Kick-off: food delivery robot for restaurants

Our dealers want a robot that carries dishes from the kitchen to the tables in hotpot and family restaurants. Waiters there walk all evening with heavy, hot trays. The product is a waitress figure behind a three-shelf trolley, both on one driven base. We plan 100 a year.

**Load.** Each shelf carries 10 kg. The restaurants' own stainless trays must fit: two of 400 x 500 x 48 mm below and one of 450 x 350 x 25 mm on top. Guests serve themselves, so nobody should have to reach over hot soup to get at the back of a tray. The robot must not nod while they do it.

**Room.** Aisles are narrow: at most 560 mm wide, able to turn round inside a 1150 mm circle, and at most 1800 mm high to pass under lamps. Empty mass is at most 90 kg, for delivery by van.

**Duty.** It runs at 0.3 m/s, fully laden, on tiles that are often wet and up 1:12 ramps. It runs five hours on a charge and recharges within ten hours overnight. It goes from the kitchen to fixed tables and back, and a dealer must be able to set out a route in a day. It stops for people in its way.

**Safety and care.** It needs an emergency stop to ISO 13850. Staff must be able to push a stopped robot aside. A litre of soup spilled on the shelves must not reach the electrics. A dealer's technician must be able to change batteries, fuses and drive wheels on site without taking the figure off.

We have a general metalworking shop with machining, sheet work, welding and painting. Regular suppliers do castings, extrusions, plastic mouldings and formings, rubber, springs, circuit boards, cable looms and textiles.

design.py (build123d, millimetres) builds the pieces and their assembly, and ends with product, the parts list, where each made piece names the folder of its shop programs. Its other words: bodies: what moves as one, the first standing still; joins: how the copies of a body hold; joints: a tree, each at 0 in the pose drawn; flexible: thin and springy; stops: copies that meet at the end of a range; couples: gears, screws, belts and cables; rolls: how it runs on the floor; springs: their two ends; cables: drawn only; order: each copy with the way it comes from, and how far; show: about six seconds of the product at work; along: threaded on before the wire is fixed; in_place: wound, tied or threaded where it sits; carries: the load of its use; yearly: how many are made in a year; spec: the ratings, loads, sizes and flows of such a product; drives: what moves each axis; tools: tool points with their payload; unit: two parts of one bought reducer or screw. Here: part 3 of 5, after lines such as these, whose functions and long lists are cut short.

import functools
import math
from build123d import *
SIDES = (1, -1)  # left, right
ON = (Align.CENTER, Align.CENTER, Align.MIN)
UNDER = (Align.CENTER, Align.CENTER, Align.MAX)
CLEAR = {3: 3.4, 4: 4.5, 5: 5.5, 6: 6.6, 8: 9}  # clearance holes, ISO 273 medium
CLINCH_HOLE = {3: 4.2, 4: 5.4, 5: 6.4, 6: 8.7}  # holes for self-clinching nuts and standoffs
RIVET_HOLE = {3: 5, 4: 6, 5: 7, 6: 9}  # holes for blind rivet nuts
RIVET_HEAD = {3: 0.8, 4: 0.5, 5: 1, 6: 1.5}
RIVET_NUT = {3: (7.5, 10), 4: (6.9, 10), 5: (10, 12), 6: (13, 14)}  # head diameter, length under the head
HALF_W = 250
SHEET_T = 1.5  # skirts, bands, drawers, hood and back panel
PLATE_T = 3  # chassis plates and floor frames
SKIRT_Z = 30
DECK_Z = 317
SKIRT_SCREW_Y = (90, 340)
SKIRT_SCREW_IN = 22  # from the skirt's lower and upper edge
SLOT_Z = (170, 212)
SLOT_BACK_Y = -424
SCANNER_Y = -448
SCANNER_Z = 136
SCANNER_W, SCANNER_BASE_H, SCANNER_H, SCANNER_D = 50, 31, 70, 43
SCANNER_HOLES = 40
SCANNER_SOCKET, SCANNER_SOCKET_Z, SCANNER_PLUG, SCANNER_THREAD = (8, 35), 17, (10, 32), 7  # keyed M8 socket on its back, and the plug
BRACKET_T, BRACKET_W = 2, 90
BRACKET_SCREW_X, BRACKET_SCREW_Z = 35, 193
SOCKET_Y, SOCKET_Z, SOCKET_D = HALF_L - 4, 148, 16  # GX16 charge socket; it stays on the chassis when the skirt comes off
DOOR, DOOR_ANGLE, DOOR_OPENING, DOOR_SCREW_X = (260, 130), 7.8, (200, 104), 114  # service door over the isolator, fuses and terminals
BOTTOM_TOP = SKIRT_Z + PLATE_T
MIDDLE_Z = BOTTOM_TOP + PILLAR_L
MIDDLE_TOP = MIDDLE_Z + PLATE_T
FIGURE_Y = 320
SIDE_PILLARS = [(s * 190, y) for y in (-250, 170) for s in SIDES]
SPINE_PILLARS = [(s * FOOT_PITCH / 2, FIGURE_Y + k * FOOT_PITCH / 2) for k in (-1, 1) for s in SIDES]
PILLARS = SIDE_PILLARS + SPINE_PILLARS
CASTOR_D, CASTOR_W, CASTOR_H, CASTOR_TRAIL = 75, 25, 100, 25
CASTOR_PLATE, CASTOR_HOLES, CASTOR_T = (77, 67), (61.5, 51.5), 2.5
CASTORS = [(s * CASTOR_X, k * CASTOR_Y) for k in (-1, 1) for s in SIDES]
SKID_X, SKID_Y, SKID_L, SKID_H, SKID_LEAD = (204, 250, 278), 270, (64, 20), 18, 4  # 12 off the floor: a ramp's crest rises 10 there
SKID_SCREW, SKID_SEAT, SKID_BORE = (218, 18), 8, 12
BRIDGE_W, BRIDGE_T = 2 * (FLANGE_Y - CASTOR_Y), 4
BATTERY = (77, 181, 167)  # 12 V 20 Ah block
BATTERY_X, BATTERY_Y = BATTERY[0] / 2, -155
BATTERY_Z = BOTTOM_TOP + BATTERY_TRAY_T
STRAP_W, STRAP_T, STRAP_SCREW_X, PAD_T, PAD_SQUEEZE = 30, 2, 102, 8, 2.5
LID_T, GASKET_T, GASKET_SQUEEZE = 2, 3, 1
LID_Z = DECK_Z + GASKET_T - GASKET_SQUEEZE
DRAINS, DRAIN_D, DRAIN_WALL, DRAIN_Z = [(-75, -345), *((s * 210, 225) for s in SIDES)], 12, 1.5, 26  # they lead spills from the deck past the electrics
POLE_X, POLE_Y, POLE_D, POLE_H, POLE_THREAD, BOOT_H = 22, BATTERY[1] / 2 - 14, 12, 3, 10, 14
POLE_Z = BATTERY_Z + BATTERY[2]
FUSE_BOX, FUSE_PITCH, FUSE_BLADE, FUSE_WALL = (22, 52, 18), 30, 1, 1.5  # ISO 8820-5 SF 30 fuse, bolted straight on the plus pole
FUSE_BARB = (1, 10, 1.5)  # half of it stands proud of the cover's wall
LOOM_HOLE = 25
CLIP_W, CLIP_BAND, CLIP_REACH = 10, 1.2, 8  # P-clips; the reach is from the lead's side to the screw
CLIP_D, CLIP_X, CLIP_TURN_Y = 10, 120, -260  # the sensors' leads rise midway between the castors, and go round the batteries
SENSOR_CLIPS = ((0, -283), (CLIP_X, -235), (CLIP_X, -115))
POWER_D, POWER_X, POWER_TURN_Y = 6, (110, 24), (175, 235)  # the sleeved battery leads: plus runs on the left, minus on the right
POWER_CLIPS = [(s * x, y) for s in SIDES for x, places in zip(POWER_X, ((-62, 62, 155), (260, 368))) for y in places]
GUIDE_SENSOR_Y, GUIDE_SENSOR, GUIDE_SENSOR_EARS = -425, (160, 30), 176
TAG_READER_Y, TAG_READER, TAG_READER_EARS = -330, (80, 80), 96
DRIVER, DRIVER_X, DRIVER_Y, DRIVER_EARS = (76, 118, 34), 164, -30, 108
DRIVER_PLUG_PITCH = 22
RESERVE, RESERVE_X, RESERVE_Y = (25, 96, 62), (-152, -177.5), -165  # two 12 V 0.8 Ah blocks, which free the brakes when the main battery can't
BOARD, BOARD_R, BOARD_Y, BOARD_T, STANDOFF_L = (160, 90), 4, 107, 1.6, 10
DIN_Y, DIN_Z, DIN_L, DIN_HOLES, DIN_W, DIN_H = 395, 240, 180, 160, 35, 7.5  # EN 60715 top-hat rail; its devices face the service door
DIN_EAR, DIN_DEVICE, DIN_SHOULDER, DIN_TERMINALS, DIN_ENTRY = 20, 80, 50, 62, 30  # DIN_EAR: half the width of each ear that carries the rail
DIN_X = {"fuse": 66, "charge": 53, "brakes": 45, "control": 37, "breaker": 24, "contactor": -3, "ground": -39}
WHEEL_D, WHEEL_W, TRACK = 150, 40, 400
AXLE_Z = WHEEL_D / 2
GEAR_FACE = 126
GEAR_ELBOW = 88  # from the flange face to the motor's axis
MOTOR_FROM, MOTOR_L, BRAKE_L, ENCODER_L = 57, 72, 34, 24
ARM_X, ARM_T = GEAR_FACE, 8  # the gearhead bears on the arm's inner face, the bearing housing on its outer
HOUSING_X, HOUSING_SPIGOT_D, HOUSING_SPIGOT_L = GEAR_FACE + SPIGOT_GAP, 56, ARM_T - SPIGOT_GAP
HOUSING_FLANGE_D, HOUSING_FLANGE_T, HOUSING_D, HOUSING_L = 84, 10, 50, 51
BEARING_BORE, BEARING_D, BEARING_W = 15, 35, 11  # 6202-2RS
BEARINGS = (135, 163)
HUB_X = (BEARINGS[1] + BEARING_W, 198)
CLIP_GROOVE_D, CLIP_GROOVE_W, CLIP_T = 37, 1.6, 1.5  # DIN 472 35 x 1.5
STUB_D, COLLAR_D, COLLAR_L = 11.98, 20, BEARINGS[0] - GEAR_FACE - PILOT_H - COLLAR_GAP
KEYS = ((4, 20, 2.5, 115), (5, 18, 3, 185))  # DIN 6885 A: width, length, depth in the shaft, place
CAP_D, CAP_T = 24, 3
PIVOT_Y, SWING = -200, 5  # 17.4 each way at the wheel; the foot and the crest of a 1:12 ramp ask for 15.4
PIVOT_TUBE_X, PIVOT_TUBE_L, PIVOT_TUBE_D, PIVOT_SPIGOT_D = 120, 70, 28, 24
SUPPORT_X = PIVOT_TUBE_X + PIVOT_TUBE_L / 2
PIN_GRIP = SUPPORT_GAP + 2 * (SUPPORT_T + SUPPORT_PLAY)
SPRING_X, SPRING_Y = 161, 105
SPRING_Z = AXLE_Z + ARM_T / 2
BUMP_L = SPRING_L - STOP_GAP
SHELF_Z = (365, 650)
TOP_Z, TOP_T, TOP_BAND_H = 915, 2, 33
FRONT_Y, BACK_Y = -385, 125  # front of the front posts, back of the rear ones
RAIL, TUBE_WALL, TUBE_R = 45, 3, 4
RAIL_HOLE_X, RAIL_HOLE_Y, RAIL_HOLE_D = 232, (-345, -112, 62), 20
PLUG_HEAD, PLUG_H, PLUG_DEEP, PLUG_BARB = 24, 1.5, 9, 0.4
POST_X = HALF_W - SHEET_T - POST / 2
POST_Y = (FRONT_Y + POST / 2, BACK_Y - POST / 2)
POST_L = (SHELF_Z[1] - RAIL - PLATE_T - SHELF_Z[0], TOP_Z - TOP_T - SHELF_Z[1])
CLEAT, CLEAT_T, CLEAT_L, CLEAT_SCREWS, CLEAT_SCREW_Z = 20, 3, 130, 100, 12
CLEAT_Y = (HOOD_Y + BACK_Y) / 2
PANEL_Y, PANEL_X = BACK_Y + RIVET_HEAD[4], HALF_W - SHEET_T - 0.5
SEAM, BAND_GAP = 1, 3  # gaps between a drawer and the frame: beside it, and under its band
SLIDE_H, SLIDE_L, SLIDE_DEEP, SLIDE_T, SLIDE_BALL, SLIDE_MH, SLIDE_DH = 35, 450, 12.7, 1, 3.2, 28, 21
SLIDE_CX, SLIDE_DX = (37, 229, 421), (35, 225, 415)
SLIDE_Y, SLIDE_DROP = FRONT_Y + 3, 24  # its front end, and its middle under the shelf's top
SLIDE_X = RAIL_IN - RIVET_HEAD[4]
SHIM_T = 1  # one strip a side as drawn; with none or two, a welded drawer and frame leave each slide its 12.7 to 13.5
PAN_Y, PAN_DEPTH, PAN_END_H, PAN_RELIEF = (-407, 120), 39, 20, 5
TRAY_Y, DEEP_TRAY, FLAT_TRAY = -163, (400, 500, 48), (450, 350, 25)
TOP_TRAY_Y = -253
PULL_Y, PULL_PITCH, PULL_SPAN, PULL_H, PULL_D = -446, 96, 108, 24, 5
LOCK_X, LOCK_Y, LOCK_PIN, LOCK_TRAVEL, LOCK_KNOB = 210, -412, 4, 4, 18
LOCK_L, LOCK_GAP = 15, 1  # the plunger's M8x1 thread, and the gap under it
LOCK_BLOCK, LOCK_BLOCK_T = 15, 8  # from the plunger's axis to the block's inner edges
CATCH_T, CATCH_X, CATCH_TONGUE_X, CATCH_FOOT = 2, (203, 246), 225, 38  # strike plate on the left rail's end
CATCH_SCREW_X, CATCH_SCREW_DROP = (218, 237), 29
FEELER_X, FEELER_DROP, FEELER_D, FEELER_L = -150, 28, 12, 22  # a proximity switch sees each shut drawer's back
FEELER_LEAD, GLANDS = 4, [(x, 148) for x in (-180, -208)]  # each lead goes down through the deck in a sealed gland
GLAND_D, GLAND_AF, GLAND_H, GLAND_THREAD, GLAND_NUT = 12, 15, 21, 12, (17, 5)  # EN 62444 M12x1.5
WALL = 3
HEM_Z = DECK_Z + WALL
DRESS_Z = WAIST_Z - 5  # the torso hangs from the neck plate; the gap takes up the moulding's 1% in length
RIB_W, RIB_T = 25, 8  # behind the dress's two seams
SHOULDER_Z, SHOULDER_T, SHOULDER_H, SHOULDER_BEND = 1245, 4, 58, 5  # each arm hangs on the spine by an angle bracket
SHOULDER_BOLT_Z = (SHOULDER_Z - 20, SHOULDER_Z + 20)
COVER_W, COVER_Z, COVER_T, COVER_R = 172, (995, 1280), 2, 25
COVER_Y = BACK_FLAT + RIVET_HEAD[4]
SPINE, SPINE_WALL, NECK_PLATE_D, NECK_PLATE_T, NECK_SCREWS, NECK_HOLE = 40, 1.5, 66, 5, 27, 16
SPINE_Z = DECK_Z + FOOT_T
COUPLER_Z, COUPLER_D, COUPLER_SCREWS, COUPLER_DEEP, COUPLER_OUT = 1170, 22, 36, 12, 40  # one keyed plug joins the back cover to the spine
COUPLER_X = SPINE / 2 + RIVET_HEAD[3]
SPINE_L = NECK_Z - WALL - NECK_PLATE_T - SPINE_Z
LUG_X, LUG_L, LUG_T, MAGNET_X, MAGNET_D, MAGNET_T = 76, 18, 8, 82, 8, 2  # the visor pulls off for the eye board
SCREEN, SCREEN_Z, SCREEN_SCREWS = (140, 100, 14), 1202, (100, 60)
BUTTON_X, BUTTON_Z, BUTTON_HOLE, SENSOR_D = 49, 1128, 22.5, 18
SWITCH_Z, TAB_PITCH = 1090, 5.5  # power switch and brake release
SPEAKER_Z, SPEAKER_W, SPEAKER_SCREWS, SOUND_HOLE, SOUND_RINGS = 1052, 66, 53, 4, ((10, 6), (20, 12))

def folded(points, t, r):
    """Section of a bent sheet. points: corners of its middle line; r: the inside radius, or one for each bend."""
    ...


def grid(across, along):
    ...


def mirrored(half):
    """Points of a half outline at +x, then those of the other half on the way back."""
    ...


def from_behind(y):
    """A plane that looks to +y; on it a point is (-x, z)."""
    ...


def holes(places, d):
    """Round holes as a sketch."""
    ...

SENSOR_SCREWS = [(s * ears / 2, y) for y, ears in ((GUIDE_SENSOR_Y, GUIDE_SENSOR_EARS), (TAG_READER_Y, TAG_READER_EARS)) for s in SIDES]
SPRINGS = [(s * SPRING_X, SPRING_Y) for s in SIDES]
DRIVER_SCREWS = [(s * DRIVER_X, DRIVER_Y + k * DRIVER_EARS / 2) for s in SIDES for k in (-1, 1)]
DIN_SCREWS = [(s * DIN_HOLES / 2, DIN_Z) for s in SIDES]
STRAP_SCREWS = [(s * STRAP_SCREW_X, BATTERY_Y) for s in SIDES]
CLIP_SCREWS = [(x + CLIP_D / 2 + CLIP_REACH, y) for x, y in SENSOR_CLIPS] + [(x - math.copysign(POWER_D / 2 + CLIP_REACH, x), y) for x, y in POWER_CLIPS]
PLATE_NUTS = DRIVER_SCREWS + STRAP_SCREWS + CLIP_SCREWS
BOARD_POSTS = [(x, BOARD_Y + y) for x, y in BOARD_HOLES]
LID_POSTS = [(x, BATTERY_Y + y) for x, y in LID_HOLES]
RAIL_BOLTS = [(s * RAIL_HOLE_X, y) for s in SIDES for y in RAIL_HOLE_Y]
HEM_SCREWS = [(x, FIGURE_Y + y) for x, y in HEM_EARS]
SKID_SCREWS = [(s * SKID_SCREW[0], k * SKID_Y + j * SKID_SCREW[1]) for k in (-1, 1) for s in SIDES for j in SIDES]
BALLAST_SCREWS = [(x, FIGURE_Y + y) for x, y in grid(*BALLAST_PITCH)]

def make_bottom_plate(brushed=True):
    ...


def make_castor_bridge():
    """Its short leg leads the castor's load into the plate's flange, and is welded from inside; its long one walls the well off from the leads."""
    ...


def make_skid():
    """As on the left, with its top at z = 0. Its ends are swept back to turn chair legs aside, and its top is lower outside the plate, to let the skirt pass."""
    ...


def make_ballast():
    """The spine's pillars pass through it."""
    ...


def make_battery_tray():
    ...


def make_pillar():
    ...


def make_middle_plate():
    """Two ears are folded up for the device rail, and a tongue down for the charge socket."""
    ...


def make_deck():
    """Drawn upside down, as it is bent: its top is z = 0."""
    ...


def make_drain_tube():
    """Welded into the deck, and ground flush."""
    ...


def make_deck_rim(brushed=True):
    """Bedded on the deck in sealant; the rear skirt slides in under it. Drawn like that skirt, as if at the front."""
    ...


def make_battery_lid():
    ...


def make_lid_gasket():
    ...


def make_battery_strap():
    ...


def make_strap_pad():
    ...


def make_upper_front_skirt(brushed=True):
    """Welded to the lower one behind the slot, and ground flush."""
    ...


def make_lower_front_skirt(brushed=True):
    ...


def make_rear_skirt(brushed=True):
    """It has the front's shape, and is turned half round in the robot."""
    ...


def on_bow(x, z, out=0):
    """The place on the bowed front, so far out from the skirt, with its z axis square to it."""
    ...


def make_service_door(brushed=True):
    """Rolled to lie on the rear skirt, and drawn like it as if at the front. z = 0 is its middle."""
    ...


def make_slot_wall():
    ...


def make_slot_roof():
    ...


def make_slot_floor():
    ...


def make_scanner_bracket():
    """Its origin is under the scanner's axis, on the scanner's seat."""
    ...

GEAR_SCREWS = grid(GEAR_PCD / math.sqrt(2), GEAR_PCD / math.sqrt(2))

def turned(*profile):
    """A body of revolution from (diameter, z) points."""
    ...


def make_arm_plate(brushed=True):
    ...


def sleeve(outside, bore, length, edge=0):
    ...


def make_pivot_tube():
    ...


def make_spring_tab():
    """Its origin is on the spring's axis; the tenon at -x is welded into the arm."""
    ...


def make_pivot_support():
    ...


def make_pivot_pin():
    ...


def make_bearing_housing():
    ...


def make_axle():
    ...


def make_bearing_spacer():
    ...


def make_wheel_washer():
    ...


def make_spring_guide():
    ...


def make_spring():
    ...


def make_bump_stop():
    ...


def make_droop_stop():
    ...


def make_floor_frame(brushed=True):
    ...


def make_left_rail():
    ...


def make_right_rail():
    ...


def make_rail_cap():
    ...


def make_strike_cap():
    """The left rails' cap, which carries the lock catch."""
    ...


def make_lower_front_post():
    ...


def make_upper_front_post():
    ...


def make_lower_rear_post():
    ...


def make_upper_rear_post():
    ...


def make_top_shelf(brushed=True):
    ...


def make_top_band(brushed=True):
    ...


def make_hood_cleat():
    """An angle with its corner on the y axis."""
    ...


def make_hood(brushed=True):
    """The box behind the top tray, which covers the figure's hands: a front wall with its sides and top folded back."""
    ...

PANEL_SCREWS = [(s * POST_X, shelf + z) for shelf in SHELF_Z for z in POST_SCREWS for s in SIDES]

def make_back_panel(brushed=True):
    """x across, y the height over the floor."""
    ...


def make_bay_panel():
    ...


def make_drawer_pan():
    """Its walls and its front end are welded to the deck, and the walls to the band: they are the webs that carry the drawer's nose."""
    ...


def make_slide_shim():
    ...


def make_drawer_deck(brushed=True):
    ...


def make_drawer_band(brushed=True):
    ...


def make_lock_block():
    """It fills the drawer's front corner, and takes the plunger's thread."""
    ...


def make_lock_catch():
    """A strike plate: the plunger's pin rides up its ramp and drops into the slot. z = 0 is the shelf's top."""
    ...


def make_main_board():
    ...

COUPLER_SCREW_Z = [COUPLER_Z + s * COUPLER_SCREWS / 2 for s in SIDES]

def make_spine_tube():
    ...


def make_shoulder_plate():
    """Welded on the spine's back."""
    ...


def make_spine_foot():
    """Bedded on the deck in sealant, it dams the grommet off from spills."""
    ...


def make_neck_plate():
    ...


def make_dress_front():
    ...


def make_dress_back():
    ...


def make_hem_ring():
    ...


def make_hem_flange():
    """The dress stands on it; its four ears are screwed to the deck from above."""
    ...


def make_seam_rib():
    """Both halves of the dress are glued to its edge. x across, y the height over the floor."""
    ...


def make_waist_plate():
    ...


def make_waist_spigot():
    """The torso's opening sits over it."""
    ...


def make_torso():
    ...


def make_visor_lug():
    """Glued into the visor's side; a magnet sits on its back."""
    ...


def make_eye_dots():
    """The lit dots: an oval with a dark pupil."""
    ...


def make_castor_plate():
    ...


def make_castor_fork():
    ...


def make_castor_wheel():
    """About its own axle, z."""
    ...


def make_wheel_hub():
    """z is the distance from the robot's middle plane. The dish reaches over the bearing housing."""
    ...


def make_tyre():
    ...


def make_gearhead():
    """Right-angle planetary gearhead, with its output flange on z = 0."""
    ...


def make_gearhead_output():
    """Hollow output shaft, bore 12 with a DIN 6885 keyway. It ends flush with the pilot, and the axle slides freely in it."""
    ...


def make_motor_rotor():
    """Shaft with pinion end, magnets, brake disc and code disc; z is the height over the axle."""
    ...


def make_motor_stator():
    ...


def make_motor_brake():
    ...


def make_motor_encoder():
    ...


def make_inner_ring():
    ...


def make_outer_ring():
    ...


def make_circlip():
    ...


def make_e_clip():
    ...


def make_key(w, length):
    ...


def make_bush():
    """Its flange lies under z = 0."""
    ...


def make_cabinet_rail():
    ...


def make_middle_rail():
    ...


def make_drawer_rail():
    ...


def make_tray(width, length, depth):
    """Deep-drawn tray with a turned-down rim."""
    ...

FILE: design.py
def make_pull():
    with BuildPart() as pull:
        with BuildLine(Plane.XZ) as arch:
            ThreePointArc((-PULL_SPAN / 2 - 2, -3), (0, PULL_H - PULL_D / 2), (PULL_SPAN / 2 + 2, -3))
        with BuildSketch(Plane(arch.line @ 0, x_dir=(0, 1, 0), z_dir=arch.line % 0)):
            Ellipse(PULL_D / 2 + 1.5, PULL_D / 2)
        sweep()
        split(bisect_by=Plane.XY)
        with Locations(*[(s * PULL_PITCH / 2, 0, 0) for s in SIDES]):
            Cylinder(3.2, 5.5, align=ON)
            Cylinder(2, 5, align=ON, mode=Mode.SUBTRACT)
    return pull.part


def make_hole_plug():
    shank = RAIL_HOLE_D - 0.1
    with BuildPart() as plug:
        add(turned((0, PLUG_H), (PLUG_HEAD - 1, PLUG_H), (PLUG_HEAD, PLUG_H - 0.5), (PLUG_HEAD, 0), (shank, 0), (shank, -TUBE_WALL),
                   (RAIL_HOLE_D + 2 * PLUG_BARB, -TUBE_WALL - 0.2), (shank - 1, -PLUG_DEEP), (shank - 2.4, -PLUG_DEEP), (shank - 2.4, 0), (0, 0)))
        with Locations((0, 0, -0.8)), PolarLocations(RAIL_HOLE_D / 2, 6):  # slots between its fingers
            Box(RAIL_HOLE_D / 2, 2, PLUG_DEEP, align=UNDER, mode=Mode.SUBTRACT)
    return plug.part


def make_lock_body():
    with BuildPart() as body:
        Cylinder(4, LOCK_L, align=UNDER)
        with BuildSketch():
            RegularPolygon(5, 6, major_radius=False)
        extrude(amount=5)
        Hole(LOCK_PIN / 2 + 0.03)
    return body.part


def make_lock_pin():
    tip = -LOCK_L - LOCK_TRAVEL
    with BuildPart() as pin:
        add(turned((0, tip), (LOCK_PIN - 1, tip), (LOCK_PIN, tip + 0.5), (LOCK_PIN, 5.3), (11, 5.3), (11, 12), (LOCK_KNOB, 15), (LOCK_KNOB, 19), (LOCK_KNOB - 6, 22.3), (0, 22.3)))
    return pin.part


# ---------------------------------------------------------------- bought: electrics

def make_battery():
    with BuildPart() as battery:
        with BuildSketch():
            RectangleRounded(*BATTERY[:2], 5)
        extrude(amount=BATTERY[2])
        with Locations(*[(s * POLE_X, POLE_Y, BATTERY[2] + POLE_H) for s in SIDES]):  # M5 terminals
            Cylinder(POLE_D / 2, POLE_H, align=UNDER)
            Cylinder(2.5, POLE_THREAD, align=UNDER, mode=Mode.SUBTRACT)
    return battery.part


def make_reserve_battery():
    with BuildPart() as battery:
        with BuildSketch():
            RectangleRounded(*RESERVE[:2], 1)
        extrude(amount=RESERVE[2])
    return battery.part


def make_terminal_boot():
    """It grips the pole."""
    bore, neck = POLE_D - 0.4, POWER_D + 0.2
    return turned((bore, 0), (POLE_D + 4, 0), (POLE_D + 4, BOOT_H - 4), (neck + 3, BOOT_H), (neck, BOOT_H), (neck, BOOT_H - 2), (bore, BOOT_H - 5))


FUSE_BARBS = [(s * (FUSE_BOX[0] / 2 - FUSE_WALL), -FUSE_PITCH / 2, 0) for s in SIDES]


def make_pole_fuse():
    """The fuse on its insulating base. One blade lies under the pole's screw at the origin, the other under the lead's nut."""
    seat = POLE_H + FUSE_BLADE
    with BuildPart() as fuse:
        with BuildSketch():
            with Locations((0, -FUSE_PITCH / 2)):
                RectangleRounded(*(v - 2 * FUSE_WALL for v in FUSE_BOX[:2]), 2)
        extrude(amount=seat)
        with Locations((0, -FUSE_PITCH / 2, seat)):
            Box(12, 15, 7, align=ON)
        with Locations((0, -FUSE_PITCH, seat)):
            Cylinder(2.5, 7, align=ON)
            add(make_nut(5, 8, 5))
        Cylinder(POLE_D / 2 + 0.3, POLE_H, align=ON, mode=Mode.SUBTRACT)
        Hole(CLEAR[5] / 2)
        with Locations(*FUSE_BARBS):
            Box(*FUSE_BARB, align=ON, mode=Mode.SUBTRACT)
    return fuse.part


def make_pole_fuse_cover():
    """It clips over the fuse's base."""
    with BuildPart() as cover:
        with BuildSketch():
            with Locations((0, -FUSE_PITCH / 2)):
                RectangleRounded(*FUSE_BOX[:2], 2 + FUSE_WALL)
        extrude(amount=FUSE_BOX[2])
        offset(amount=-FUSE_WALL, openings=cover.faces().sort_by(Axis.Z)[0])
        with Locations((0, -FUSE_PITCH, FUSE_BOX[2])):
            Hole(POWER_D / 2 + 0.25)
        with Locations(*FUSE_BARBS):
            Box(*FUSE_BARB, align=ON)
    return cover.part


def make_driver():
    w, length, high = DRIVER
    with BuildPart() as driver:
        Box(w, length, 3, align=ON)
        Box(w - 12, length - 24, high, align=ON)
        with Locations((0, 0, high)), GridLocations(7, 0, 8, 1):  # cooling ribs
            Box(3, length, 12, mode=Mode.SUBTRACT)
        with Locations((6 - w / 2, 0, 8)), GridLocations(0, DRIVER_PLUG_PITCH, 1, 4):  # keyed plugs: supply, motor, encoder, bus
            Box(12, 19, 15, align=ON)
        with Locations(*[(0, s * DRIVER_EARS / 2, 3) for s in SIDES]):
            Hole(CLEAR[4] / 2)
    return driver.part


def make_din_rail():
    with BuildPart() as din:
        with BuildSketch(Plane.YZ):
            add(folded([(-DIN_W / 2, DIN_H - 0.5), (-13, DIN_H - 0.5), (-13, 0.5), (13, 0.5), (13, DIN_H - 0.5), (DIN_W / 2, DIN_H - 0.5)], 1, 0.5))
        extrude(amount=DIN_L / 2, both=True)
        with Locations(*[(s * DIN_HOLES / 2, 0, 1) for s in SIDES]):
            Hole(CLEAR[4] / 2)
    return din.part


def make_din_device(width, high, poles):
    """A module that clips on the rail. Wires enter at both ends; their screws are on the shoulders."""
    end = DIN_DEVICE / 2
    with BuildPart() as device:
        with BuildSketch(Plane.YZ):
            Polygon(*mirrored([(0, DIN_H), (DIN_W / 2, DIN_H), (DIN_W / 2, DIN_H - 1), (DIN_W / 2 - 0.6, DIN_H - 1), (DIN_W / 2 + 0.6, 3), (end, 3), (end, DIN_SHOULDER),
                               (22.5, DIN_SHOULDER), (22.5, high), (0, high)]), align=None)
        extrude(amount=width / 2, both=True)
        with Locations((0, 0, DIN_SHOULDER)), GridLocations(width / poles, DIN_TERMINALS, poles, 2):
            Hole(2.5, 5)
        with Locations((0, 0, DIN_ENTRY)), GridLocations(width / poles, DIN_DEVICE, poles, 2):
            Box(5.5, 10, 9, mode=Mode.SUBTRACT)
    return device.part


def make_scanner():
    with BuildPart() as scanner:
        with BuildSketch():
            RectangleRounded(SCANNER_W, SCANNER_W - 4, 4)
        extrude(amount=SCANNER_BASE_H)
        with Locations((0, 0, 8)):
            Cylinder(3.1, SCANNER_BASE_H, align=ON, mode=Mode.SUBTRACT)
        with Locations(*[(s * SCANNER_HOLES / 2, 0, 0) for s in SIDES]):
            Cylinder(1.5, 7, align=ON, mode=Mode.SUBTRACT)
        with Locations((0, 2 - SCANNER_W / 2, 6)):
            Box(8, 10, 4, mode=Mode.SUBTRACT)  # service socket
        with BuildSketch(from_behind(SCANNER_SOCKET[1])):
            add(holes([(0, SCANNER_SOCKET_Z)], SCANNER_SOCKET[0]))
        extrude(amount=SCANNER_W / 2 - 2 - SCANNER_SOCKET[1])
    return scanner.part


def make_scanner_plug():
    """z = 0 is the socket's end."""
    (d, length), bore, mouth = SCANNER_PLUG, SCANNER_SOCKET[0], -SCANNER_THREAD
    return turned((0, 0), (bore, 0), (bore, mouth), (d, mouth), (d, length + mouth - 8), (d - 3, length + mouth), (0, length + mouth))


def make_scanner_window():
    with BuildPart() as window:
        add(turned((33, SCANNER_BASE_H), (SCANNER_D, SCANNER_BASE_H), (SCANNER_D - 4, SCANNER_H), (0, SCANNER_H), (0, SCANNER_H - 3), (33, SCANNER_H - 3)))
    return window.part


def make_scanner_mirror():
    with BuildPart() as rotor:
        add(turned((0, 8.2), (6, 8.2), (6, SCANNER_BASE_H + 0.2), (30, SCANNER_BASE_H + 0.2), (30, SCANNER_H - 4), (0, SCANNER_H - 4)))
        split(bisect_by=Plane((0, 0, SCANNER_H - 19), z_dir=(0, 1, -1)))
    return rotor.part


def make_floor_sensor(size, ears):
    """It looks down through the bottom plate, and rests on it by two ears."""
    with BuildPart() as sensor:
        with BuildSketch(Plane.XY.offset(-2 * PLATE_T)):
            RectangleRounded(*size, 3)
        extrude(amount=25)
        with BuildSketch():
            SlotCenterToCenter(ears, 14)
            add(holes([(s * ears / 2, 0) for s in SIDES], CLEAR[4]), mode=Mode.SUBTRACT)
        extrude(amount=3)
    return sensor.part


def make_screen():
    with BuildPart() as screen:
        with BuildSketch():
            RectangleRounded(*SCREEN[:2], 8)
        extrude(amount=SCREEN[2])
        fillet(screen.edges().group_by(Axis.Z)[-1], 3)
        with Locations((0, 0, SCREEN[2])):
            Box(SCREEN[0] - 28, SCREEN[1] - 28, 2, align=UNDER, mode=Mode.SUBTRACT)
        Box(18, 10, 12, align=UNDER)  # keyed socket
        with Locations(*grid(*SCREEN_SCREWS)):
            Cylinder(2, 9, align=ON, mode=Mode.SUBTRACT)
    return screen.part


def make_screen_glass():
    with BuildPart() as glass:
        with Locations((0, 0, SCREEN[2] - 2)):
            Box(SCREEN[0] - 28, SCREEN[1] - 28, 1, align=ON)
    return glass.part


def make_panel_part(d, deep, collar, high):
    """A threaded barrel behind a collar that seats on z = 0."""
    with BuildPart() as part:
        add(turned((0, -deep), (d, -deep), (d, 0), (collar, 0), (collar, high - 1), (collar - 2, high), (0, high)))
    return part.part


def make_push_button(poles=1):
    """Head, M22x1 barrel and switch block of a 22 mm push button, with a row of solder tabs for each pole. The head seats on z = 0."""
    with BuildPart() as body:
        add(turned((0, -30), (20, -30), (20, -16), (22, -16), (22, 0), (25, 0), (25, 1.4), (23.4, 2.2), (17.2, 2.2), (17.2, -3.4), (0, -3.4)))
        with Locations((0, 0, -30)), GridLocations(TAB_PITCH, TAB_PITCH, 3, poles):
            Box(0.5, 2.8, 7, align=UNDER)
    return body.part


def make_push_face():
    return turned((0, -0.3), (17, -0.3), (17, 2.5), (0, 2.5))


def make_stop_button():
    """Collar and M22x1.5 barrel. The collar seats on z = 0."""
    with BuildPart() as body:
        add(turned((0, -13), (22, -13), (22, 0), (29.5, 0), (29.5, 11), (18.3, 11), (18.3, 5), (0, 5)))
        fillet(body.edges().group_by(Axis.Z)[-1].sort_by(SortBy.RADIUS)[-1], 1.2)
    return body.part


def make_stop_head():
    with BuildPart() as head:
        add(turned((0, 10.2), (18, 10.2), (18, 20), (40, 20), (40, 39), (0, 39)))
        fillet(head.edges().group_by(Axis.Z)[-1], 9.5)
    return head.part


def make_push_nut():
    with BuildPart() as nut:
        with BuildSketch(Plane.XY.offset(-COVER_T)):
            RegularPolygon(12.5, 6, major_radius=False)
            Circle(11.04, mode=Mode.SUBTRACT)
        extrude(amount=-3)
    return nut.part


def make_stop_nut():
    with BuildPart() as nut:
        with BuildSketch(Plane.XY.offset(-COVER_T)):
            Circle(14.5)
            Circle(11, mode=Mode.SUBTRACT)
            with PolarLocations(14.5, 12):
                Circle(1.45, mode=Mode.SUBTRACT)
        extrude(amount=-6)
    return nut.part


def make_stop_contacts():
    """Two contact blocks on a coupling, which clips onto the barrel's end."""
    with BuildPart() as contacts:
        with BuildSketch(Plane.XY.offset(-13)):
            RectangleRounded(29.5, 29.5, 2)
        extrude(amount=-6)
        with Locations((0, 0, -19)), GridLocations(10, 0, 2, 1):
            Box(9.7, 38, 28, align=UNDER)
        with Locations((0, 0, -39)), GridLocations(10, 38, 2, 2):  # wire entries
            Box(4.5, 12, 4.5, mode=Mode.SUBTRACT)
    return contacts.part


def make_speaker():
    """Its flange bears on z = 0, the magnet lies at -z."""
    with BuildPart() as speaker:
        with BuildSketch():
            RectangleRounded(SPEAKER_W, SPEAKER_W, 6)
            add(holes(grid(SPEAKER_SCREWS, SPEAKER_SCREWS), 3.6), mode=Mode.SUBTRACT)
        extrude(amount=-2)
        add(turned((0, -2), (60, -2), (36, -21), (45, -21), (45, -35), (0, -35)))
        add(turned((0, 0), (56, 0), (20, -14), (0, -11)), mode=Mode.SUBTRACT)
    return speaker.part


def make_coupler_socket():
    """Its flange seats on z = 0, with the two screws along y."""
    with BuildPart() as socket:
        with BuildSketch():
            SlotCenterToCenter(COUPLER_SCREWS, 9, rotation=90)
            Circle(COUPLER_D / 2 + 3)
            add(holes([(0, s * COUPLER_SCREWS / 2) for s in SIDES], CLEAR[3]), mode=Mode.SUBTRACT)
        extrude(amount=2)
        with Locations((0, 0, -COUPLER_DEEP)):
            Cylinder(COUPLER_D / 2 - 0.25, COUPLER_DEEP + 14, align=ON)
        with Locations((COUPLER_D / 2, 0, 4)):
            Box(3, 3, 10, align=ON, mode=Mode.SUBTRACT)  # keyway
    return socket.part


def make_coupler_plug():
    """Coupling ring and cable clamp, in the socket's frame."""
    bore = COUPLER_D - 0.5
    with BuildPart() as coupler:
        add(turned((bore, 4), (bore + 6, 4), (bore + 6, 20), (bore, 22), (bore, COUPLER_OUT), (0, COUPLER_OUT), (0, 14), (bore, 14)))
        with Locations((COUPLER_D / 2, 0, 4)):
            Box(2.8, 2.8, 10, align=ON)  # key
    return coupler.part


def make_p_clip(d):
    """Drawn shut; the leads run along y."""
    t, centre, screw = CLIP_BAND, (0, d / 2 + CLIP_BAND), d / 2 + CLIP_REACH
    with BuildPart() as clip:
        with BuildSketch(Plane.XZ):
            Rectangle(screw + CLIP_W / 2, 2 * t, align=(Align.MIN, Align.MIN))
            add(holes([centre], d + 2 * t))
            add(holes([centre], d), mode=Mode.SUBTRACT)
        extrude(amount=CLIP_W / 2, both=True)
        with Locations((screw, 0, 2 * t)):
            Hole(CLEAR[4] / 2)
    return clip.part


def make_magnet():
    with BuildPart() as magnet:
        Cylinder(MAGNET_D / 2, MAGNET_T, align=ON)
    return magnet.part


def make_grommet(hole, bore, panel):
    """Push-in type: a flange above, a tapered lip below."""
    z = panel / 2
    with BuildPart() as grommet:
        add(turned((bore, z + 2), (hole + 5, z + 2), (hole + 5, z), (hole, z), (hole, -z), (hole + 2, -z), (hole - 1, -z - 2), (bore, -z - 2)))
    return grommet.part


def make_gland():
    """Drawn shut on its lead; its sealing washer seats on z = 0."""
    bore, d, across = FEELER_LEAD + 0.1, GLAND_D, GLAND_AF
    with BuildPart() as gland:
        add(turned((bore, -GLAND_THREAD), (d, -GLAND_THREAD), (d, 0), (across + 1, 0), (across + 1, 1), (d, 1), (d, 10), (across - 0.5, 10),
                   (across - 0.5, GLAND_H - 3), (d - 3, GLAND_H), (bore, GLAND_H)))
        with Locations((0, 0, 1), (0, 0, 10)):  # hexagons of body and cap
            add(make_nut(bore, across, 5))
    return gland.part


# ---------------------------------------------------------------- bought: fasteners

def make_screw(d, length, head):
    """head: "button" (ISO 7380) or "cap" (ISO 4762)."""
    across, high, key = {"button": {3: (5.7, 1.65, 2), 4: (7.6, 2.2, 2.5), 5: (9.5, 2.75, 3), 6: (10.5, 3.3, 4), 8: (14, 4.4, 5)},
                         "cap": {3: (5.5, 3, 2.5), 5: (8.5, 5, 4), 6: (10, 6, 5), 8: (13, 8, 6)}}[head][d]
    with BuildPart() as screw:
        Cylinder(across / 2, high, align=ON)
        fillet(screw.edges().group_by(Axis.Z)[-1], 0.8 * high if head == "button" else d / 10)
        with BuildSketch(Plane.XY.offset(high)):
            RegularPolygon(key / 2, 6, major_radius=False)
        extrude(amount=-0.6 * high, mode=Mode.SUBTRACT)
        Cylinder(d / 2, length, align=UNDER)
    return screw.part


def make_neck_screw():
    """M5x12 with its captive washer, which seats on z = 0."""
    with BuildPart() as screw:
        with Locations((0, 0, 1)):
            add(make_screw(5, 12, "cap"))
        Cylinder(5, 1, align=ON)
    return screw.part


def make_thumb_screw():
    """DIN 464 M4x8."""
    with BuildPart() as screw:
        add(turned((0, -8), (4, -8), (4, 0), (8, 0), (8, 6), (15.2, 6), (16, 6.4), (16, 9.1), (15.2, 9.5), (0, 9.5)))
        with Locations((0, 0, 6)), PolarLocations(8, 24):
            Box(0.6, 0.6, 3.5, rotation=(0, 0, 45), align=ON, mode=Mode.SUBTRACT)
    return screw.part


def make_nut(d, across, high):
    with BuildPart() as nut:
        with BuildSketch():
            RegularPolygon(across / 2, 6, major_radius=False)
            Circle(d / 2, mode=Mode.SUBTRACT)
        extrude(amount=high)
    return nut.part


def make_dome_nut():
    """DIN 1587 M6."""
    with BuildPart() as nut:
        add(make_nut(6, 10, 4.8))
        Cylinder(9.5 / 2, 12, align=ON)
        fillet(nut.edges().group_by(Axis.Z)[-1], 4.5)
        Cylinder(3, 7.2, align=ON, mode=Mode.SUBTRACT)
    return nut.part


def make_stud(d, length):
    with BuildPart() as stud:
        Cylinder(d / 2, length, align=UNDER)
    return stud.part


def make_clinch_nut(d):
    across, high = {4: (7.9, 2), 5: (8.7, 2), 6: (11, 4)}[d]
    with BuildPart() as nut:
        add(turned((d, -0.9), (CLINCH_HOLE[d], -0.9), (CLINCH_HOLE[d], 0), (across, 0), (across, high), (d, high)))
    return nut.part


def make_rivet_nut(d):
    (head, length), body = RIVET_NUT[d], RIVET_HOLE[d]
    with BuildPart() as nut:
        add(turned((d, -length), (body, -length), (body, 0), (head, 0), (head, RIVET_HEAD[d]), (d, RIVET_HEAD[d])))
    return nut.part


# ---------------------------------------------------------------- places

UP, DOWN, AHEAD, BEHIND = (0, 0, 1), (0, 0, -1), (0, -1, 0), (0, 1, 0)


def facing(at, way, x_dir=None):
    """The place at which a piece's z axis points that way."""
    return Plane(at, x_dir=x_dir or ((0, 1, 0) if way[0] else (1, 0, 0)), z_dir=way).location


def level(places, z, way=UP):
    return [facing((x, y, z), way) for x, y in places]


def on_axle(side, x, y=0):
    return facing((side * x, y, AXLE_Z), (side, 0, 0), DOWN)


def on_motor(side, height):
    return facing((side * (GEAR_FACE - GEAR_ELBOW), 0, AXLE_Z + height), UP, (side, 0, 0))


def on_back(x, z, out=0, way=BEHIND):
    """A place on the back cover's outer face."""
    return facing((x, FIGURE_Y + COVER_Y + COVER_T + out, z), way, (-1, 0, 0))


def on_rail(device):
    return facing((DIN_X[device], DIN_Y, DIN_Z), BEHIND)


FIGURE = Pos(0, FIGURE_Y, 0)
REAR = Rot(0, 0, 180)
ON_COUPLER = facing((COUPLER_X, FIGURE_Y, COUPLER_Z), (1, 0, 0))
PUSH_BUTTONS = {"start button": (BUTTON_X, BUTTON_Z), "power switch": (-BUTTON_X, SWITCH_Z), "release button": (BUTTON_X, SWITCH_Z)}
POLES = [(s * BATTERY_X + k * POLE_X, BATTERY_Y + POLE_Y) for s in SIDES for k in SIDES]
FUSE_STUD = (POLES[0][0], POLES[0][1] - FUSE_PITCH, POLE_Z + POLE_H + FUSE_BLADE + 7)
CATCH_SCREWS = [(x, z - CATCH_SCREW_DROP) for z in SHELF_Z for x in CATCH_SCREW_X]
ON_CASTORS = [Pos(x, y, CASTOR_H) * Rot(0, 0, -90) for x, y in CASTORS]
CASTOR_BOLTS = [(x + u, y + v) for x, y in CASTORS for v, u in grid(*CASTOR_HOLES)]
SLIDES = [(s, shelf - SLIDE_DROP) for shelf in SHELF_Z for s in SIDES]
ON_SLIDES = [facing((s * SLIDE_X, SLIDE_Y, z), (-s, 0, 0), AHEAD) for s, z in SLIDES]
FLOOR_Z = [shelf - RAIL - PLATE_T for shelf in SHELF_Z]
SKIRT_SCREWS = [(s, k * y) for k in (-1, 1) for s in SIDES for y in SKIRT_SCREW_Y]
SKIRT_SCREW_Z = (SKIRT_Z + SKIRT_SCREW_IN, DECK_Z - SKIRT_SCREW_IN)
HOOD_SCREWS = [(s, CLEAT_Y + k * CLEAT_SCREWS / 2) for s in SIDES for k in SIDES]
SHOULDER_BOLTS = [(s, z) for s in SIDES for z in SHOULDER_BOLT_Z]
BOARD_Z = MIDDLE_Z + STANDOFF_L

if __name__ == "__main__":
    bridge, pillar, castor_plate, castor_fork, castor_wheel = make_castor_bridge(), make_pillar(), make_castor_plate(), make_castor_fork(), make_castor_wheel()
    arm_plate, pivot_tube, spring_tab, bush, support, pin = make_arm_plate(), make_pivot_tube(), make_spring_tab(), make_bush(), make_pivot_support(), make_pivot_pin()
    housing, axle, hub, tyre, inner_ring, outer_ring = make_bearing_housing(), make_axle(), make_wheel_hub(), make_tyre(), make_inner_ring(), make_outer_ring()
    gearhead, output, rotor, stator, brake, encoder = make_gearhead(), make_gearhead_output(), make_motor_rotor(), make_motor_stator(), make_motor_brake(), make_motor_encoder()
    cabinet_rail, middle_rail, drawer_rail, deep_tray = make_cabinet_rail(), make_middle_rail(), make_drawer_rail(), make_tray(*DEEP_TRAY)
    floor_frame, pan, drawer_deck, drawer_band, eye_dots = make_floor_frame(), make_drawer_pan(), make_drawer_deck(), make_drawer_band(), make_eye_dots()
    m4x6, m4x8, m4x12, m5x8, m6x12, m6x16, m8x16 = (make_screw(d, length, "button") for d, length in ((4, 6), (4, 8), (4, 12), (5, 8), (6, 12), (6, 16), (8, 16)))
    m4_rivet, m5_clinch, hole_plug, seam_rib, visor_lug = make_rivet_nut(4), make_clinch_nut(5), make_hole_plug(), make_seam_rib(), make_visor_lug()
    m3x6, castor_bolt, gear_screw, m4_clinch, m8_nut = make_screw(3, 6, "cap"), make_screw(8, 20, "cap"), make_screw(5, 25, "cap"), make_clinch_nut(4), make_nut(8, 13, 9.2)
    assembly = Compound(children=[
        Pos(0, 0, SKIRT_Z) * make_bottom_plate(),  # Bottom plate-1
        *[facing((x, y, BOTTOM_TOP), UP, (x, 0, 0)) * bridge for x, y in CASTORS],  # Castor bridge
        Pos(0, BATTERY_Y, BOTTOM_TOP) * make_battery_tray(),  # Battery tray-1
        *[Pos(s * SUPPORT_X, PIVOT_Y, BOTTOM_TOP) * support for s in SIDES],  # Pivot support
        *[place * castor_plate for place in ON_CASTORS],  # Castor plate
        *[place * castor_fork for place in ON_CASTORS],  # Castor fork
        *[facing((x, y + CASTOR_TRAIL, CASTOR_D / 2), (1, 0, 0)) * castor_wheel for x, y in CASTORS],  # Castor wheel
        *[place * castor_bolt for place in level(CASTOR_BOLTS, CASTOR_H - CASTOR_T, DOWN)],  # Castor bolt
        *[place * m8_nut for place in level(CASTOR_BOLTS, CASTOR_H + BRIDGE_T)],  # Castor nut
        *[facing((0, y, SKIRT_Z), UP, (s, 0, 0)) * make_skid() for y in (-SKID_Y, SKID_Y) for s in SIDES],  # Skid
        *[place * make_clinch_nut(6) for place in level(SKID_SCREWS, BOTTOM_TOP)],  # Skid nut
        *[place * m6x16 for place in level(SKID_SCREWS, SKIRT_Z - SKID_SEAT, DOWN)],  # Skid screw
        Pos(0, FIGURE_Y, BOTTOM_TOP) * make_ballast(),  # Ballast-1
        *[place * m8x16 for place in level(BALLAST_SCREWS, SKIRT_Z, DOWN)],  # Ballast screw
        *[place * pillar for z in (BOTTOM_TOP, MIDDLE_TOP) for place in level(PILLARS, z)],  # Pillar
        *[place * m8x16 for place in level(PILLARS, SKIRT_Z, DOWN) + level(SIDE_PILLARS, DECK_Z)],  # Pillar screw
        *[place * make_stud(8, 35) for place in level(PILLARS, MIDDLE_TOP + 16)],  # Pillar stud
        Pos(0, 0, MIDDLE_Z) * make_middle_plate(),  # Middle plate-1
        Pos(0, 0, DECK_Z) * Rot(0, 180, 0) * make_deck(),  # Deck-1
        Pos(0, FIGURE_Y, DECK_Z - PLATE_T / 2) * make_grommet(LOOM_HOLE, 19, PLATE_T),  # Deck grommet-1
        *[place * make_gland() for place in level(GLANDS, DECK_Z)],  # Cable gland
        *[place * make_nut(GLAND_D, *GLAND_NUT) for place in level(GLANDS, DECK_Z - PLATE_T, DOWN)],  # Cable gland nut
        *[place * make_drain_tube() for place in level(DRAINS, DRAIN_Z)],  # Drain tube
        Pos(0, 0, DECK_Z) * REAR * make_deck_rim(),  # Deck rim-1
        Pos(0, BATTERY_Y, DECK_Z) * make_lid_gasket(),  # Lid gasket-1
        Pos(0, BATTERY_Y, LID_Z) * make_battery_lid(),  # Battery lid-1
        *[place * make_screw(4, 10, "button") for place in level(LID_POSTS, LID_Z + LID_T)],  # Lid screw
        *[place * m4_clinch for place in level(LID_POSTS, DECK_Z - PLATE_T, DOWN)],  # Lid nut
        *[place * make_clinch_nut(6) for place in level(RAIL_BOLTS, DECK_Z - PLATE_T, DOWN)],  # Deck nut
        *[facing((s * (HALF_W - SHEET_T - PLATE_T), y, z), (-s, 0, 0)) * m5_clinch for z in SKIRT_SCREW_Z[::-1] for s, y in SKIRT_SCREWS],  # Skirt nut
        Pos(0, 0, SKIRT_Z) * make_lower_front_skirt(),  # Lower front skirt-1
        Pos(0, 0, SKIRT_Z) * make_upper_front_skirt(),  # Upper front skirt-1
        Pos(0, 0, SKIRT_Z) * REAR * make_rear_skirt(),  # Rear skirt-1
        Pos(0, 0, DIN_Z) * REAR * make_service_door(),  # Service door-1
        *[REAR * on_bow(s * DOOR_SCREW_X, DIN_Z, SHEET_T) * make_thumb_screw() for s in SIDES],  # Door screw
        *[REAR * on_bow(s * DOOR_SCREW_X, DIN_Z, -SHEET_T) * Rot(180, 0, 0) * m4_clinch for s in SIDES],  # Door nut
        *[facing((s * HALF_W, y, z), (s, 0, 0)) * m5x8 for s, y in SKIRT_SCREWS for z in SKIRT_SCREW_Z],  # Skirt screw
        Pos(0, 0, SLOT_Z[0] - SHEET_T) * make_slot_floor(),  # Slot floor-1
        Pos(0, 0, SLOT_Z[0]) * make_slot_wall(),  # Slot wall-1
        Pos(0, 0, SLOT_Z[1]) * make_slot_roof(),  # Slot roof-1
        Pos(0, SCANNER_Y, SCANNER_Z) * make_scanner_bracket(),  # Scanner bracket-1
        Pos(0, SCANNER_Y, SCANNER_Z) * make_scanner(),  # Scanner-1
        Pos(0, SCANNER_Y, SCANNER_Z) * make_scanner_window(),  # Scanner window-1
        Pos(0, SCANNER_Y, SCANNER_Z) * make_scanner_mirror(),  # Scanner mirror-1
        facing((0, SCANNER_Y + SCANNER_SOCKET[1], SCANNER_Z + SCANNER_SOCKET_Z), BEHIND) * make_scanner_plug(),  # Scanner plug-1
        *[facing((s * SCANNER_HOLES / 2, SCANNER_Y, SCANNER_Z - BRACKET_T), DOWN) * m3x6 for s in SIDES],  # Scanner screw
        *[facing((s * BRACKET_SCREW_X, SLOT_BACK_Y, BRACKET_SCREW_Z), AHEAD) * m4x6 for s in SIDES],  # Bracket screw

        *[facing((s * BRACKET_SCREW_X, SLOT_BACK_Y + SHEET_T + BRACKET_T, BRACKET_SCREW_Z), BEHIND) * m4_clinch for s in SIDES],  # Bracket nut
        facing((0, SOCKET_Y, SOCKET_Z), BEHIND) * make_panel_part(SOCKET_D, 14, 19, 4),  # Charge socket-1
        facing((0, SOCKET_Y - PLATE_T, SOCKET_Z), AHEAD) * make_nut(SOCKET_D, 19, 3),  # Charge socket nut-1

        *[facing((s * ARM_X, 0, AXLE_Z), (s, 0, 0), (0, 0, -s)) * arm_plate for s in SIDES],  # Arm plate
        *[on_axle(s, PIVOT_TUBE_X, PIVOT_Y) * pivot_tube for s in SIDES],  # Pivot tube
        *[facing((s * SPRING_X, SPRING_Y, AXLE_Z), UP, (s, 0, 0)) * spring_tab for s in SIDES],  # Spring tab
        *[facing((s * x, PIVOT_Y, AXLE_Z), (s * k, 0, 0)) * bush for s in SIDES for x, k in ((PIVOT_TUBE_X, 1), (PIVOT_TUBE_X + PIVOT_TUBE_L, -1))],  # Pivot bush
        *[on_axle(s, SUPPORT_X, PIVOT_Y) * pin for s in SIDES],  # Pivot pin
        *[facing((s * SUPPORT_X + k * (PIN_GRIP / 2 + 0.05), PIVOT_Y, AXLE_Z), (k, 0, 0), DOWN) * make_e_clip() for s in SIDES for k in SIDES],  # Pin clip
        *[on_axle(s, HOUSING_X) * housing for s in SIDES],  # Bearing housing
        *[on_axle(s, x) * outer_ring for s in SIDES for x in BEARINGS],  # Bearing outer ring
        *[on_axle(s, x) * inner_ring for s in SIDES for x in BEARINGS],  # Bearing inner ring
        *[on_axle(s, BEARINGS[0] - CLIP_T - 0.05) * make_circlip() for s in SIDES],  # Bearing circlip
        *[on_axle(s, BEARINGS[0] + BEARING_W) * make_bearing_spacer() for s in SIDES],  # Bearing spacer
        *[on_axle(s, 0) * axle for s in SIDES],  # Axle
        *[on_axle(s, KEYS[0][3]) * Pos(round(STUB_D) / 2 - KEYS[0][2], 0, 0) * make_key(*KEYS[0][:2]) for s in SIDES],  # Gearhead key
        *[on_axle(s, KEYS[1][3]) * Pos(BEARING_BORE / 2 - KEYS[1][2], 0, 0) * make_key(*KEYS[1][:2]) for s in SIDES],  # Wheel key
        *[on_axle(s, 0) * hub for s in SIDES],  # Wheel hub
        *[on_axle(s, (TRACK - WHEEL_W) / 2) * tyre for s in SIDES],  # Tyre
        *[on_axle(s, HUB_X[1]) * make_wheel_washer() for s in SIDES],  # Wheel washer
        *[on_axle(s, HUB_X[1] + CAP_T) * make_screw(6, 16, "cap") for s in SIDES],  # Wheel screw
        *[on_axle(s, GEAR_FACE) * gearhead for s in SIDES],  # Gearhead
        *[on_axle(s, GEAR_FACE) * output for s in SIDES],  # Gearhead output
        *[on_motor(s, 0) * rotor for s in SIDES],  # Motor rotor
        *[on_motor(s, MOTOR_FROM) * stator for s in SIDES],  # Motor stator
        *[on_motor(s, MOTOR_FROM + MOTOR_L) * brake for s in SIDES],  # Motor brake
        *[on_motor(s, MOTOR_FROM + MOTOR_L + BRAKE_L) * encoder for s in SIDES],  # Motor encoder
        *[on_axle(s, ARM_X + ARM_T + HOUSING_FLANGE_T) * Pos(u, v) * gear_screw for s in SIDES for u, v in GEAR_SCREWS],  # Gearhead screw
        *[place * make_spring_guide() for place in level(SPRINGS, BOTTOM_TOP)],  # Spring guide
        *[place * m6x12 for place in level(SPRINGS, SKIRT_Z, DOWN) + level(SPRINGS, MIDDLE_TOP)],  # Guide screw
        *[place * make_droop_stop() for place in level(SPRINGS, BOTTOM_TOP)],  # Droop stop
        *[place * make_bump_stop() for place in level(SPRINGS, MIDDLE_Z - BUMP_L)],  # Bump stop
        *[place * make_spring() for place in level(SPRINGS, SPRING_Z)],  # Spring

        *[Pos(s * BATTERY_X, BATTERY_Y, BATTERY_Z) * make_battery() for s in SIDES],  # Battery
        Pos(*POLES[0], POLE_Z) * make_pole_fuse(),  # Pole fuse-1
        Pos(*POLES[0], POLE_Z) * make_pole_fuse_cover(),  # Pole fuse cover-1
        *[place * m5x8 for place in level(POLES[:1], POLE_Z + POLE_H + FUSE_BLADE) + level(POLES[1:], POLE_Z + POLE_H)],  # Pole screw
        *[place * make_terminal_boot() for place in level(POLES[1:], POLE_Z)],  # Terminal boot
        Pos(0, BATTERY_Y, BATTERY_Z + BATTERY[2] - PAD_SQUEEZE) * make_strap_pad(),  # Strap pad-1
        Pos(0, BATTERY_Y, MIDDLE_TOP) * make_battery_strap(),  # Battery strap-1
        *[facing((s * DRIVER_X, DRIVER_Y, MIDDLE_TOP), UP, (s, 0, 0)) * make_driver() for s in SIDES],  # Servo driver
        *[place * make_reserve_battery() for place in level([(x, RESERVE_Y) for x in RESERVE_X], MIDDLE_TOP)],  # Reserve battery
        facing((0, DIN_Y, DIN_Z), BEHIND) * make_din_rail(),  # DIN rail-1
        *[facing((x, DIN_Y + 1, z), BEHIND) * m4x8 for x, z in DIN_SCREWS],  # DIN screw
        *[facing((x, DIN_Y - PLATE_T, z), AHEAD) * m4_clinch for x, z in DIN_SCREWS],  # DIN nut
        *[place * m4x8 for place in level(DRIVER_SCREWS, MIDDLE_TOP + 3) + level(STRAP_SCREWS, MIDDLE_TOP + STRAP_T)],  # Plate screw
        *[place * m4_clinch for place in level(PLATE_NUTS, MIDDLE_Z, DOWN)],  # Plate nut
        *[place * make_p_clip(CLIP_D) for place in level(SENSOR_CLIPS, MIDDLE_TOP)],  # Cable clip
        *[facing((x, y, MIDDLE_TOP), UP, (-x, 0, 0)) * make_p_clip(POWER_D) for x, y in POWER_CLIPS],  # Power clip
        *[place * m4x8 for place in level(CLIP_SCREWS, MIDDLE_TOP + 2 * CLIP_BAND)],  # Clip screw
        on_rail("fuse") * make_din_device(18, 62, 1),  # Fuse holder-1
        on_rail("breaker") * make_din_device(18, 72, 1),  # Circuit breaker-1
        *[on_rail(name) * make_din_device(8, 58, 1) for name in ("charge", "control", "brakes")],  # Fuse terminal
        on_rail("contactor") * make_din_device(36, 66, 4),  # Contactor-1
        on_rail("ground") * make_din_device(36, 53, 4),  # Ground block-1
        *[place * sleeve(CLINCH_HOLE[3], 3, STANDOFF_L) for place in level(BOARD_POSTS, MIDDLE_Z)],  # Board standoff
        Pos(0, BOARD_Y, BOARD_Z) * make_main_board(),  # Main board-1
        *[place * m3x6 for place in level(BOARD_POSTS, BOARD_Z + BOARD_T)],  # Board screw
        Pos(0, GUIDE_SENSOR_Y, BOTTOM_TOP) * make_floor_sensor(GUIDE_SENSOR, GUIDE_SENSOR_EARS),  # Guide sensor-1
        Pos(0, TAG_READER_Y, BOTTOM_TOP) * make_floor_sensor(TAG_READER, TAG_READER_EARS),  # Tag reader-1
        *[place * m4x8 for place in level(SENSOR_SCREWS, BOTTOM_TOP + 3)],  # Sensor screw
        *[place * m4_clinch for place in level(SENSOR_SCREWS, SKIRT_Z, DOWN)],  # Sensor nut

        *[Pos(0, 0, z) * floor_frame for z in FLOOR_Z],  # Floor frame
        *[Pos(0, 0, z) * make_lock_catch() for z in SHELF_Z],  # Lock catch
        *[facing((x, FRONT_Y, z), AHEAD) * m4_rivet for x, z in CATCH_SCREWS],  # Catch nut
        *[facing((x, FRONT_Y - RIVET_HEAD[4] - CATCH_T, z), AHEAD) * m4x12 for x, z in CATCH_SCREWS],  # Catch screw
        *[Pos(HALF_W - RAIL / 2, 0, z - RAIL / 2) * make_left_rail() for z in SHELF_Z],  # Left rail
        *[Pos(RAIL / 2 - HALF_W, 0, z - RAIL / 2) * make_right_rail() for z in SHELF_Z],  # Right rail
        *[facing((HALF_W - RAIL / 2, FRONT_Y, z - RAIL / 2), BEHIND) * make_strike_cap() for z in SHELF_Z],  # Strike cap
        *[facing((RAIL / 2 - HALF_W, FRONT_Y, z - RAIL / 2), BEHIND) * make_rail_cap() for z in SHELF_Z],  # Rail cap
        *[Pos(s * POST_X, POST_Y[0], SHELF_Z[0]) * make_lower_front_post() for s in SIDES],  # Lower front post
        *[Pos(s * POST_X, POST_Y[1], SHELF_Z[0]) * make_lower_rear_post() for s in SIDES],  # Lower rear post
        *[Pos(s * POST_X, POST_Y[0], SHELF_Z[1]) * make_upper_front_post() for s in SIDES],  # Upper front post
        *[Pos(s * POST_X, POST_Y[1], SHELF_Z[1]) * make_upper_rear_post() for s in SIDES],  # Upper rear post
        *[place * m6x16 for place in level(RAIL_BOLTS, SHELF_Z[0] - RAIL + TUBE_WALL)],  # Lower rail bolt
        *[place * m6x12 for place in level(RAIL_BOLTS, SHELF_Z[1] - RAIL + TUBE_WALL)],  # Upper rail bolt
        *[place * make_dome_nut() for place in level(RAIL_BOLTS, FLOOR_Z[1], DOWN)],  # Rail nut
        *[place * hole_plug for z in SHELF_Z for place in level(RAIL_BOLTS, z)],  # Hole plug
        Pos(0, 0, TOP_Z - TOP_T) * make_top_shelf(),  # Top shelf-1
        Pos(0, 0, TOP_Z - TOP_BAND_H) * make_top_band(),  # Top band-1
        *[facing((s * (HALF_W - SHEET_T), CLEAT_Y, TOP_Z), UP, (-s, 0, 0)) * make_hood_cleat() for s in SIDES],  # Hood cleat
        Pos(0, 0, TOP_Z) * make_hood(),  # Hood-1
        *[facing((s * HALF_W, y, TOP_Z + CLEAT_SCREW_Z), (s, 0, 0)) * m4x8 for s, y in HOOD_SCREWS],  # Hood screw
        *[facing((s * (HALF_W - SHEET_T - CLEAT_T), y, TOP_Z + CLEAT_SCREW_Z), (-s, 0, 0)) * m4_clinch for s, y in HOOD_SCREWS],  # Hood nut
        from_behind(PANEL_Y).location * make_back_panel(),  # Back panel-1
        *[facing((x, BACK_Y, z), BEHIND) * m4_rivet for x, z in PANEL_SCREWS],  # Panel nut
        *[facing((x, PANEL_Y + SHEET_T, z), BEHIND) * m4x12 for x, z in PANEL_SCREWS],  # Panel screw
        *[facing((0, PANEL_Y, z + POST_L[0] / 2), AHEAD) * make_bay_panel() for z in SHELF_Z],  # Bay panel
        *[facing((FEELER_X, PANEL_Y, z - FEELER_DROP), AHEAD) * make_panel_part(FEELER_D, FEELER_L, 17, 4) for z in SHELF_Z],  # Drawer sensor
        *[facing((FEELER_X, PANEL_Y + SHEET_T, z - FEELER_DROP), BEHIND) * make_nut(FEELER_D, 17, 4) for z in SHELF_Z],  # Drawer sensor nut
        *[place * cabinet_rail for place in ON_SLIDES],  # Slide cabinet rail
        *[place * middle_rail for place in ON_SLIDES],  # Slide middle rail
        *[place * drawer_rail for place in ON_SLIDES],  # Slide drawer rail
        *[place * Pos(-x, 0, -RIVET_HEAD[4]) * m4_rivet for place in ON_SLIDES for x in SLIDE_CX],  # Slide nut
        *[place * Pos(-x, 0, SLIDE_T) * m4x12 for place in ON_SLIDES for x in SLIDE_CX],  # Slide screw
        *[place * Pos(0, 0, SLIDE_DEEP) * make_slide_shim() for place in ON_SLIDES],  # Slide shim
        *[place * facing((-x, 0, SLIDE_DEEP - SLIDE_T), DOWN) * m4x8 for place in ON_SLIDES for x in SLIDE_DX],  # Drawer screw
        *[place * Pos(-x, 0, SLIDE_DEEP + SHIM_T + SHEET_T) * m4_clinch for place in ON_SLIDES for x in SLIDE_DX],  # Drawer nut
        *[Pos(0, 0, z - PAN_DEPTH) * pan for z in SHELF_Z],  # Drawer pan
        *[Pos(0, 0, z - SHEET_T) * drawer_deck for z in SHELF_Z],  # Drawer deck
        *[Pos(0, 0, z - RAIL + BAND_GAP) * drawer_band for z in SHELF_Z],  # Drawer band
        *[Pos(0, PULL_Y, z) * make_pull() for z in SHELF_Z],  # Pull
        *[facing((s * PULL_PITCH / 2, PULL_Y, z - SHEET_T), DOWN) * m4x6 for z in SHELF_Z for s in SIDES],  # Pull screw
        *[Pos(0, 0, z - SHEET_T - LOCK_BLOCK_T) * make_lock_block() for z in SHELF_Z],  # Lock block
        *[Pos(LOCK_X, LOCK_Y, z) * make_lock_body() for z in SHELF_Z],  # Drawer lock
        *[Pos(LOCK_X, LOCK_Y, z) * make_lock_pin() for z in SHELF_Z],  # Drawer lock pin
        *[Pos(0, TRAY_Y, z - PAN_DEPTH + SHEET_T) * deep_tray for z in SHELF_Z],  # Deep tray
        Pos(0, TOP_TRAY_Y, TOP_Z) * make_tray(*FLAT_TRAY),  # Top tray-1

        Pos(0, FIGURE_Y, DECK_Z) * make_spine_foot(),  # Spine foot-1
        Pos(0, FIGURE_Y, SPINE_Z) * make_spine_tube(),  # Spine tube-1
        Pos(0, FIGURE_Y, SPINE_Z + SPINE_L) * make_neck_plate(),  # Neck plate-1
        Pos(0, FIGURE_Y, SPINE_Z + SPINE_L + NECK_PLATE_T / 2) * make_grommet(NECK_HOLE, 12, NECK_PLATE_T),  # Neck grommet-1
        from_behind(FIGURE_Y + SPINE / 2).location * Pos(0, SHOULDER_Z) * make_shoulder_plate(),  # Shoulder plate-1
        ON_COUPLER * make_coupler_socket(),  # Control socket-1
        ON_COUPLER * make_coupler_plug(),  # Control plug-1
        *[facing((SPINE / 2, FIGURE_Y, z), (1, 0, 0)) * make_rivet_nut(3) for z in COUPLER_SCREW_Z],  # Socket nut
        *[facing((COUPLER_X + 2, FIGURE_Y, z), (1, 0, 0)) * make_screw(3, 12, "button") for z in COUPLER_SCREW_Z],  # Socket screw
        *[place * make_screw(8, 25, "cap") for place in level(SPINE_PILLARS, SPINE_Z)],  # Spine screw
        FIGURE * make_dress_front(),  # Dress front-1
        FIGURE * make_dress_back(),  # Dress back-1
        Pos(0, FIGURE_Y, HEM_Z) * make_hem_ring(),  # Hem ring-1
        Pos(0, FIGURE_Y, DECK_Z) * make_hem_flange(),  # Hem flange-1
        *[facing((0, FIGURE_Y + s * RIB_T / 2, 0), (0, -s, 0), (s, 0, 0)) * seam_rib for s in SIDES],  # Seam rib
        Pos(0, FIGURE_Y, DRESS_Z - WALL) * make_waist_plate(),  # Waist plate-1
        Pos(0, FIGURE_Y, DRESS_Z) * make_waist_spigot(),  # Waist spigot-1
        *[place * m5_clinch for place in level(HEM_SCREWS, DECK_Z - PLATE_T, DOWN)],  # Hem nut
        *[place * make_screw(5, 10, "button") for place in level(HEM_SCREWS, HEM_Z)],  # Hem screw
        FIGURE * make_torso(),  # Torso-1
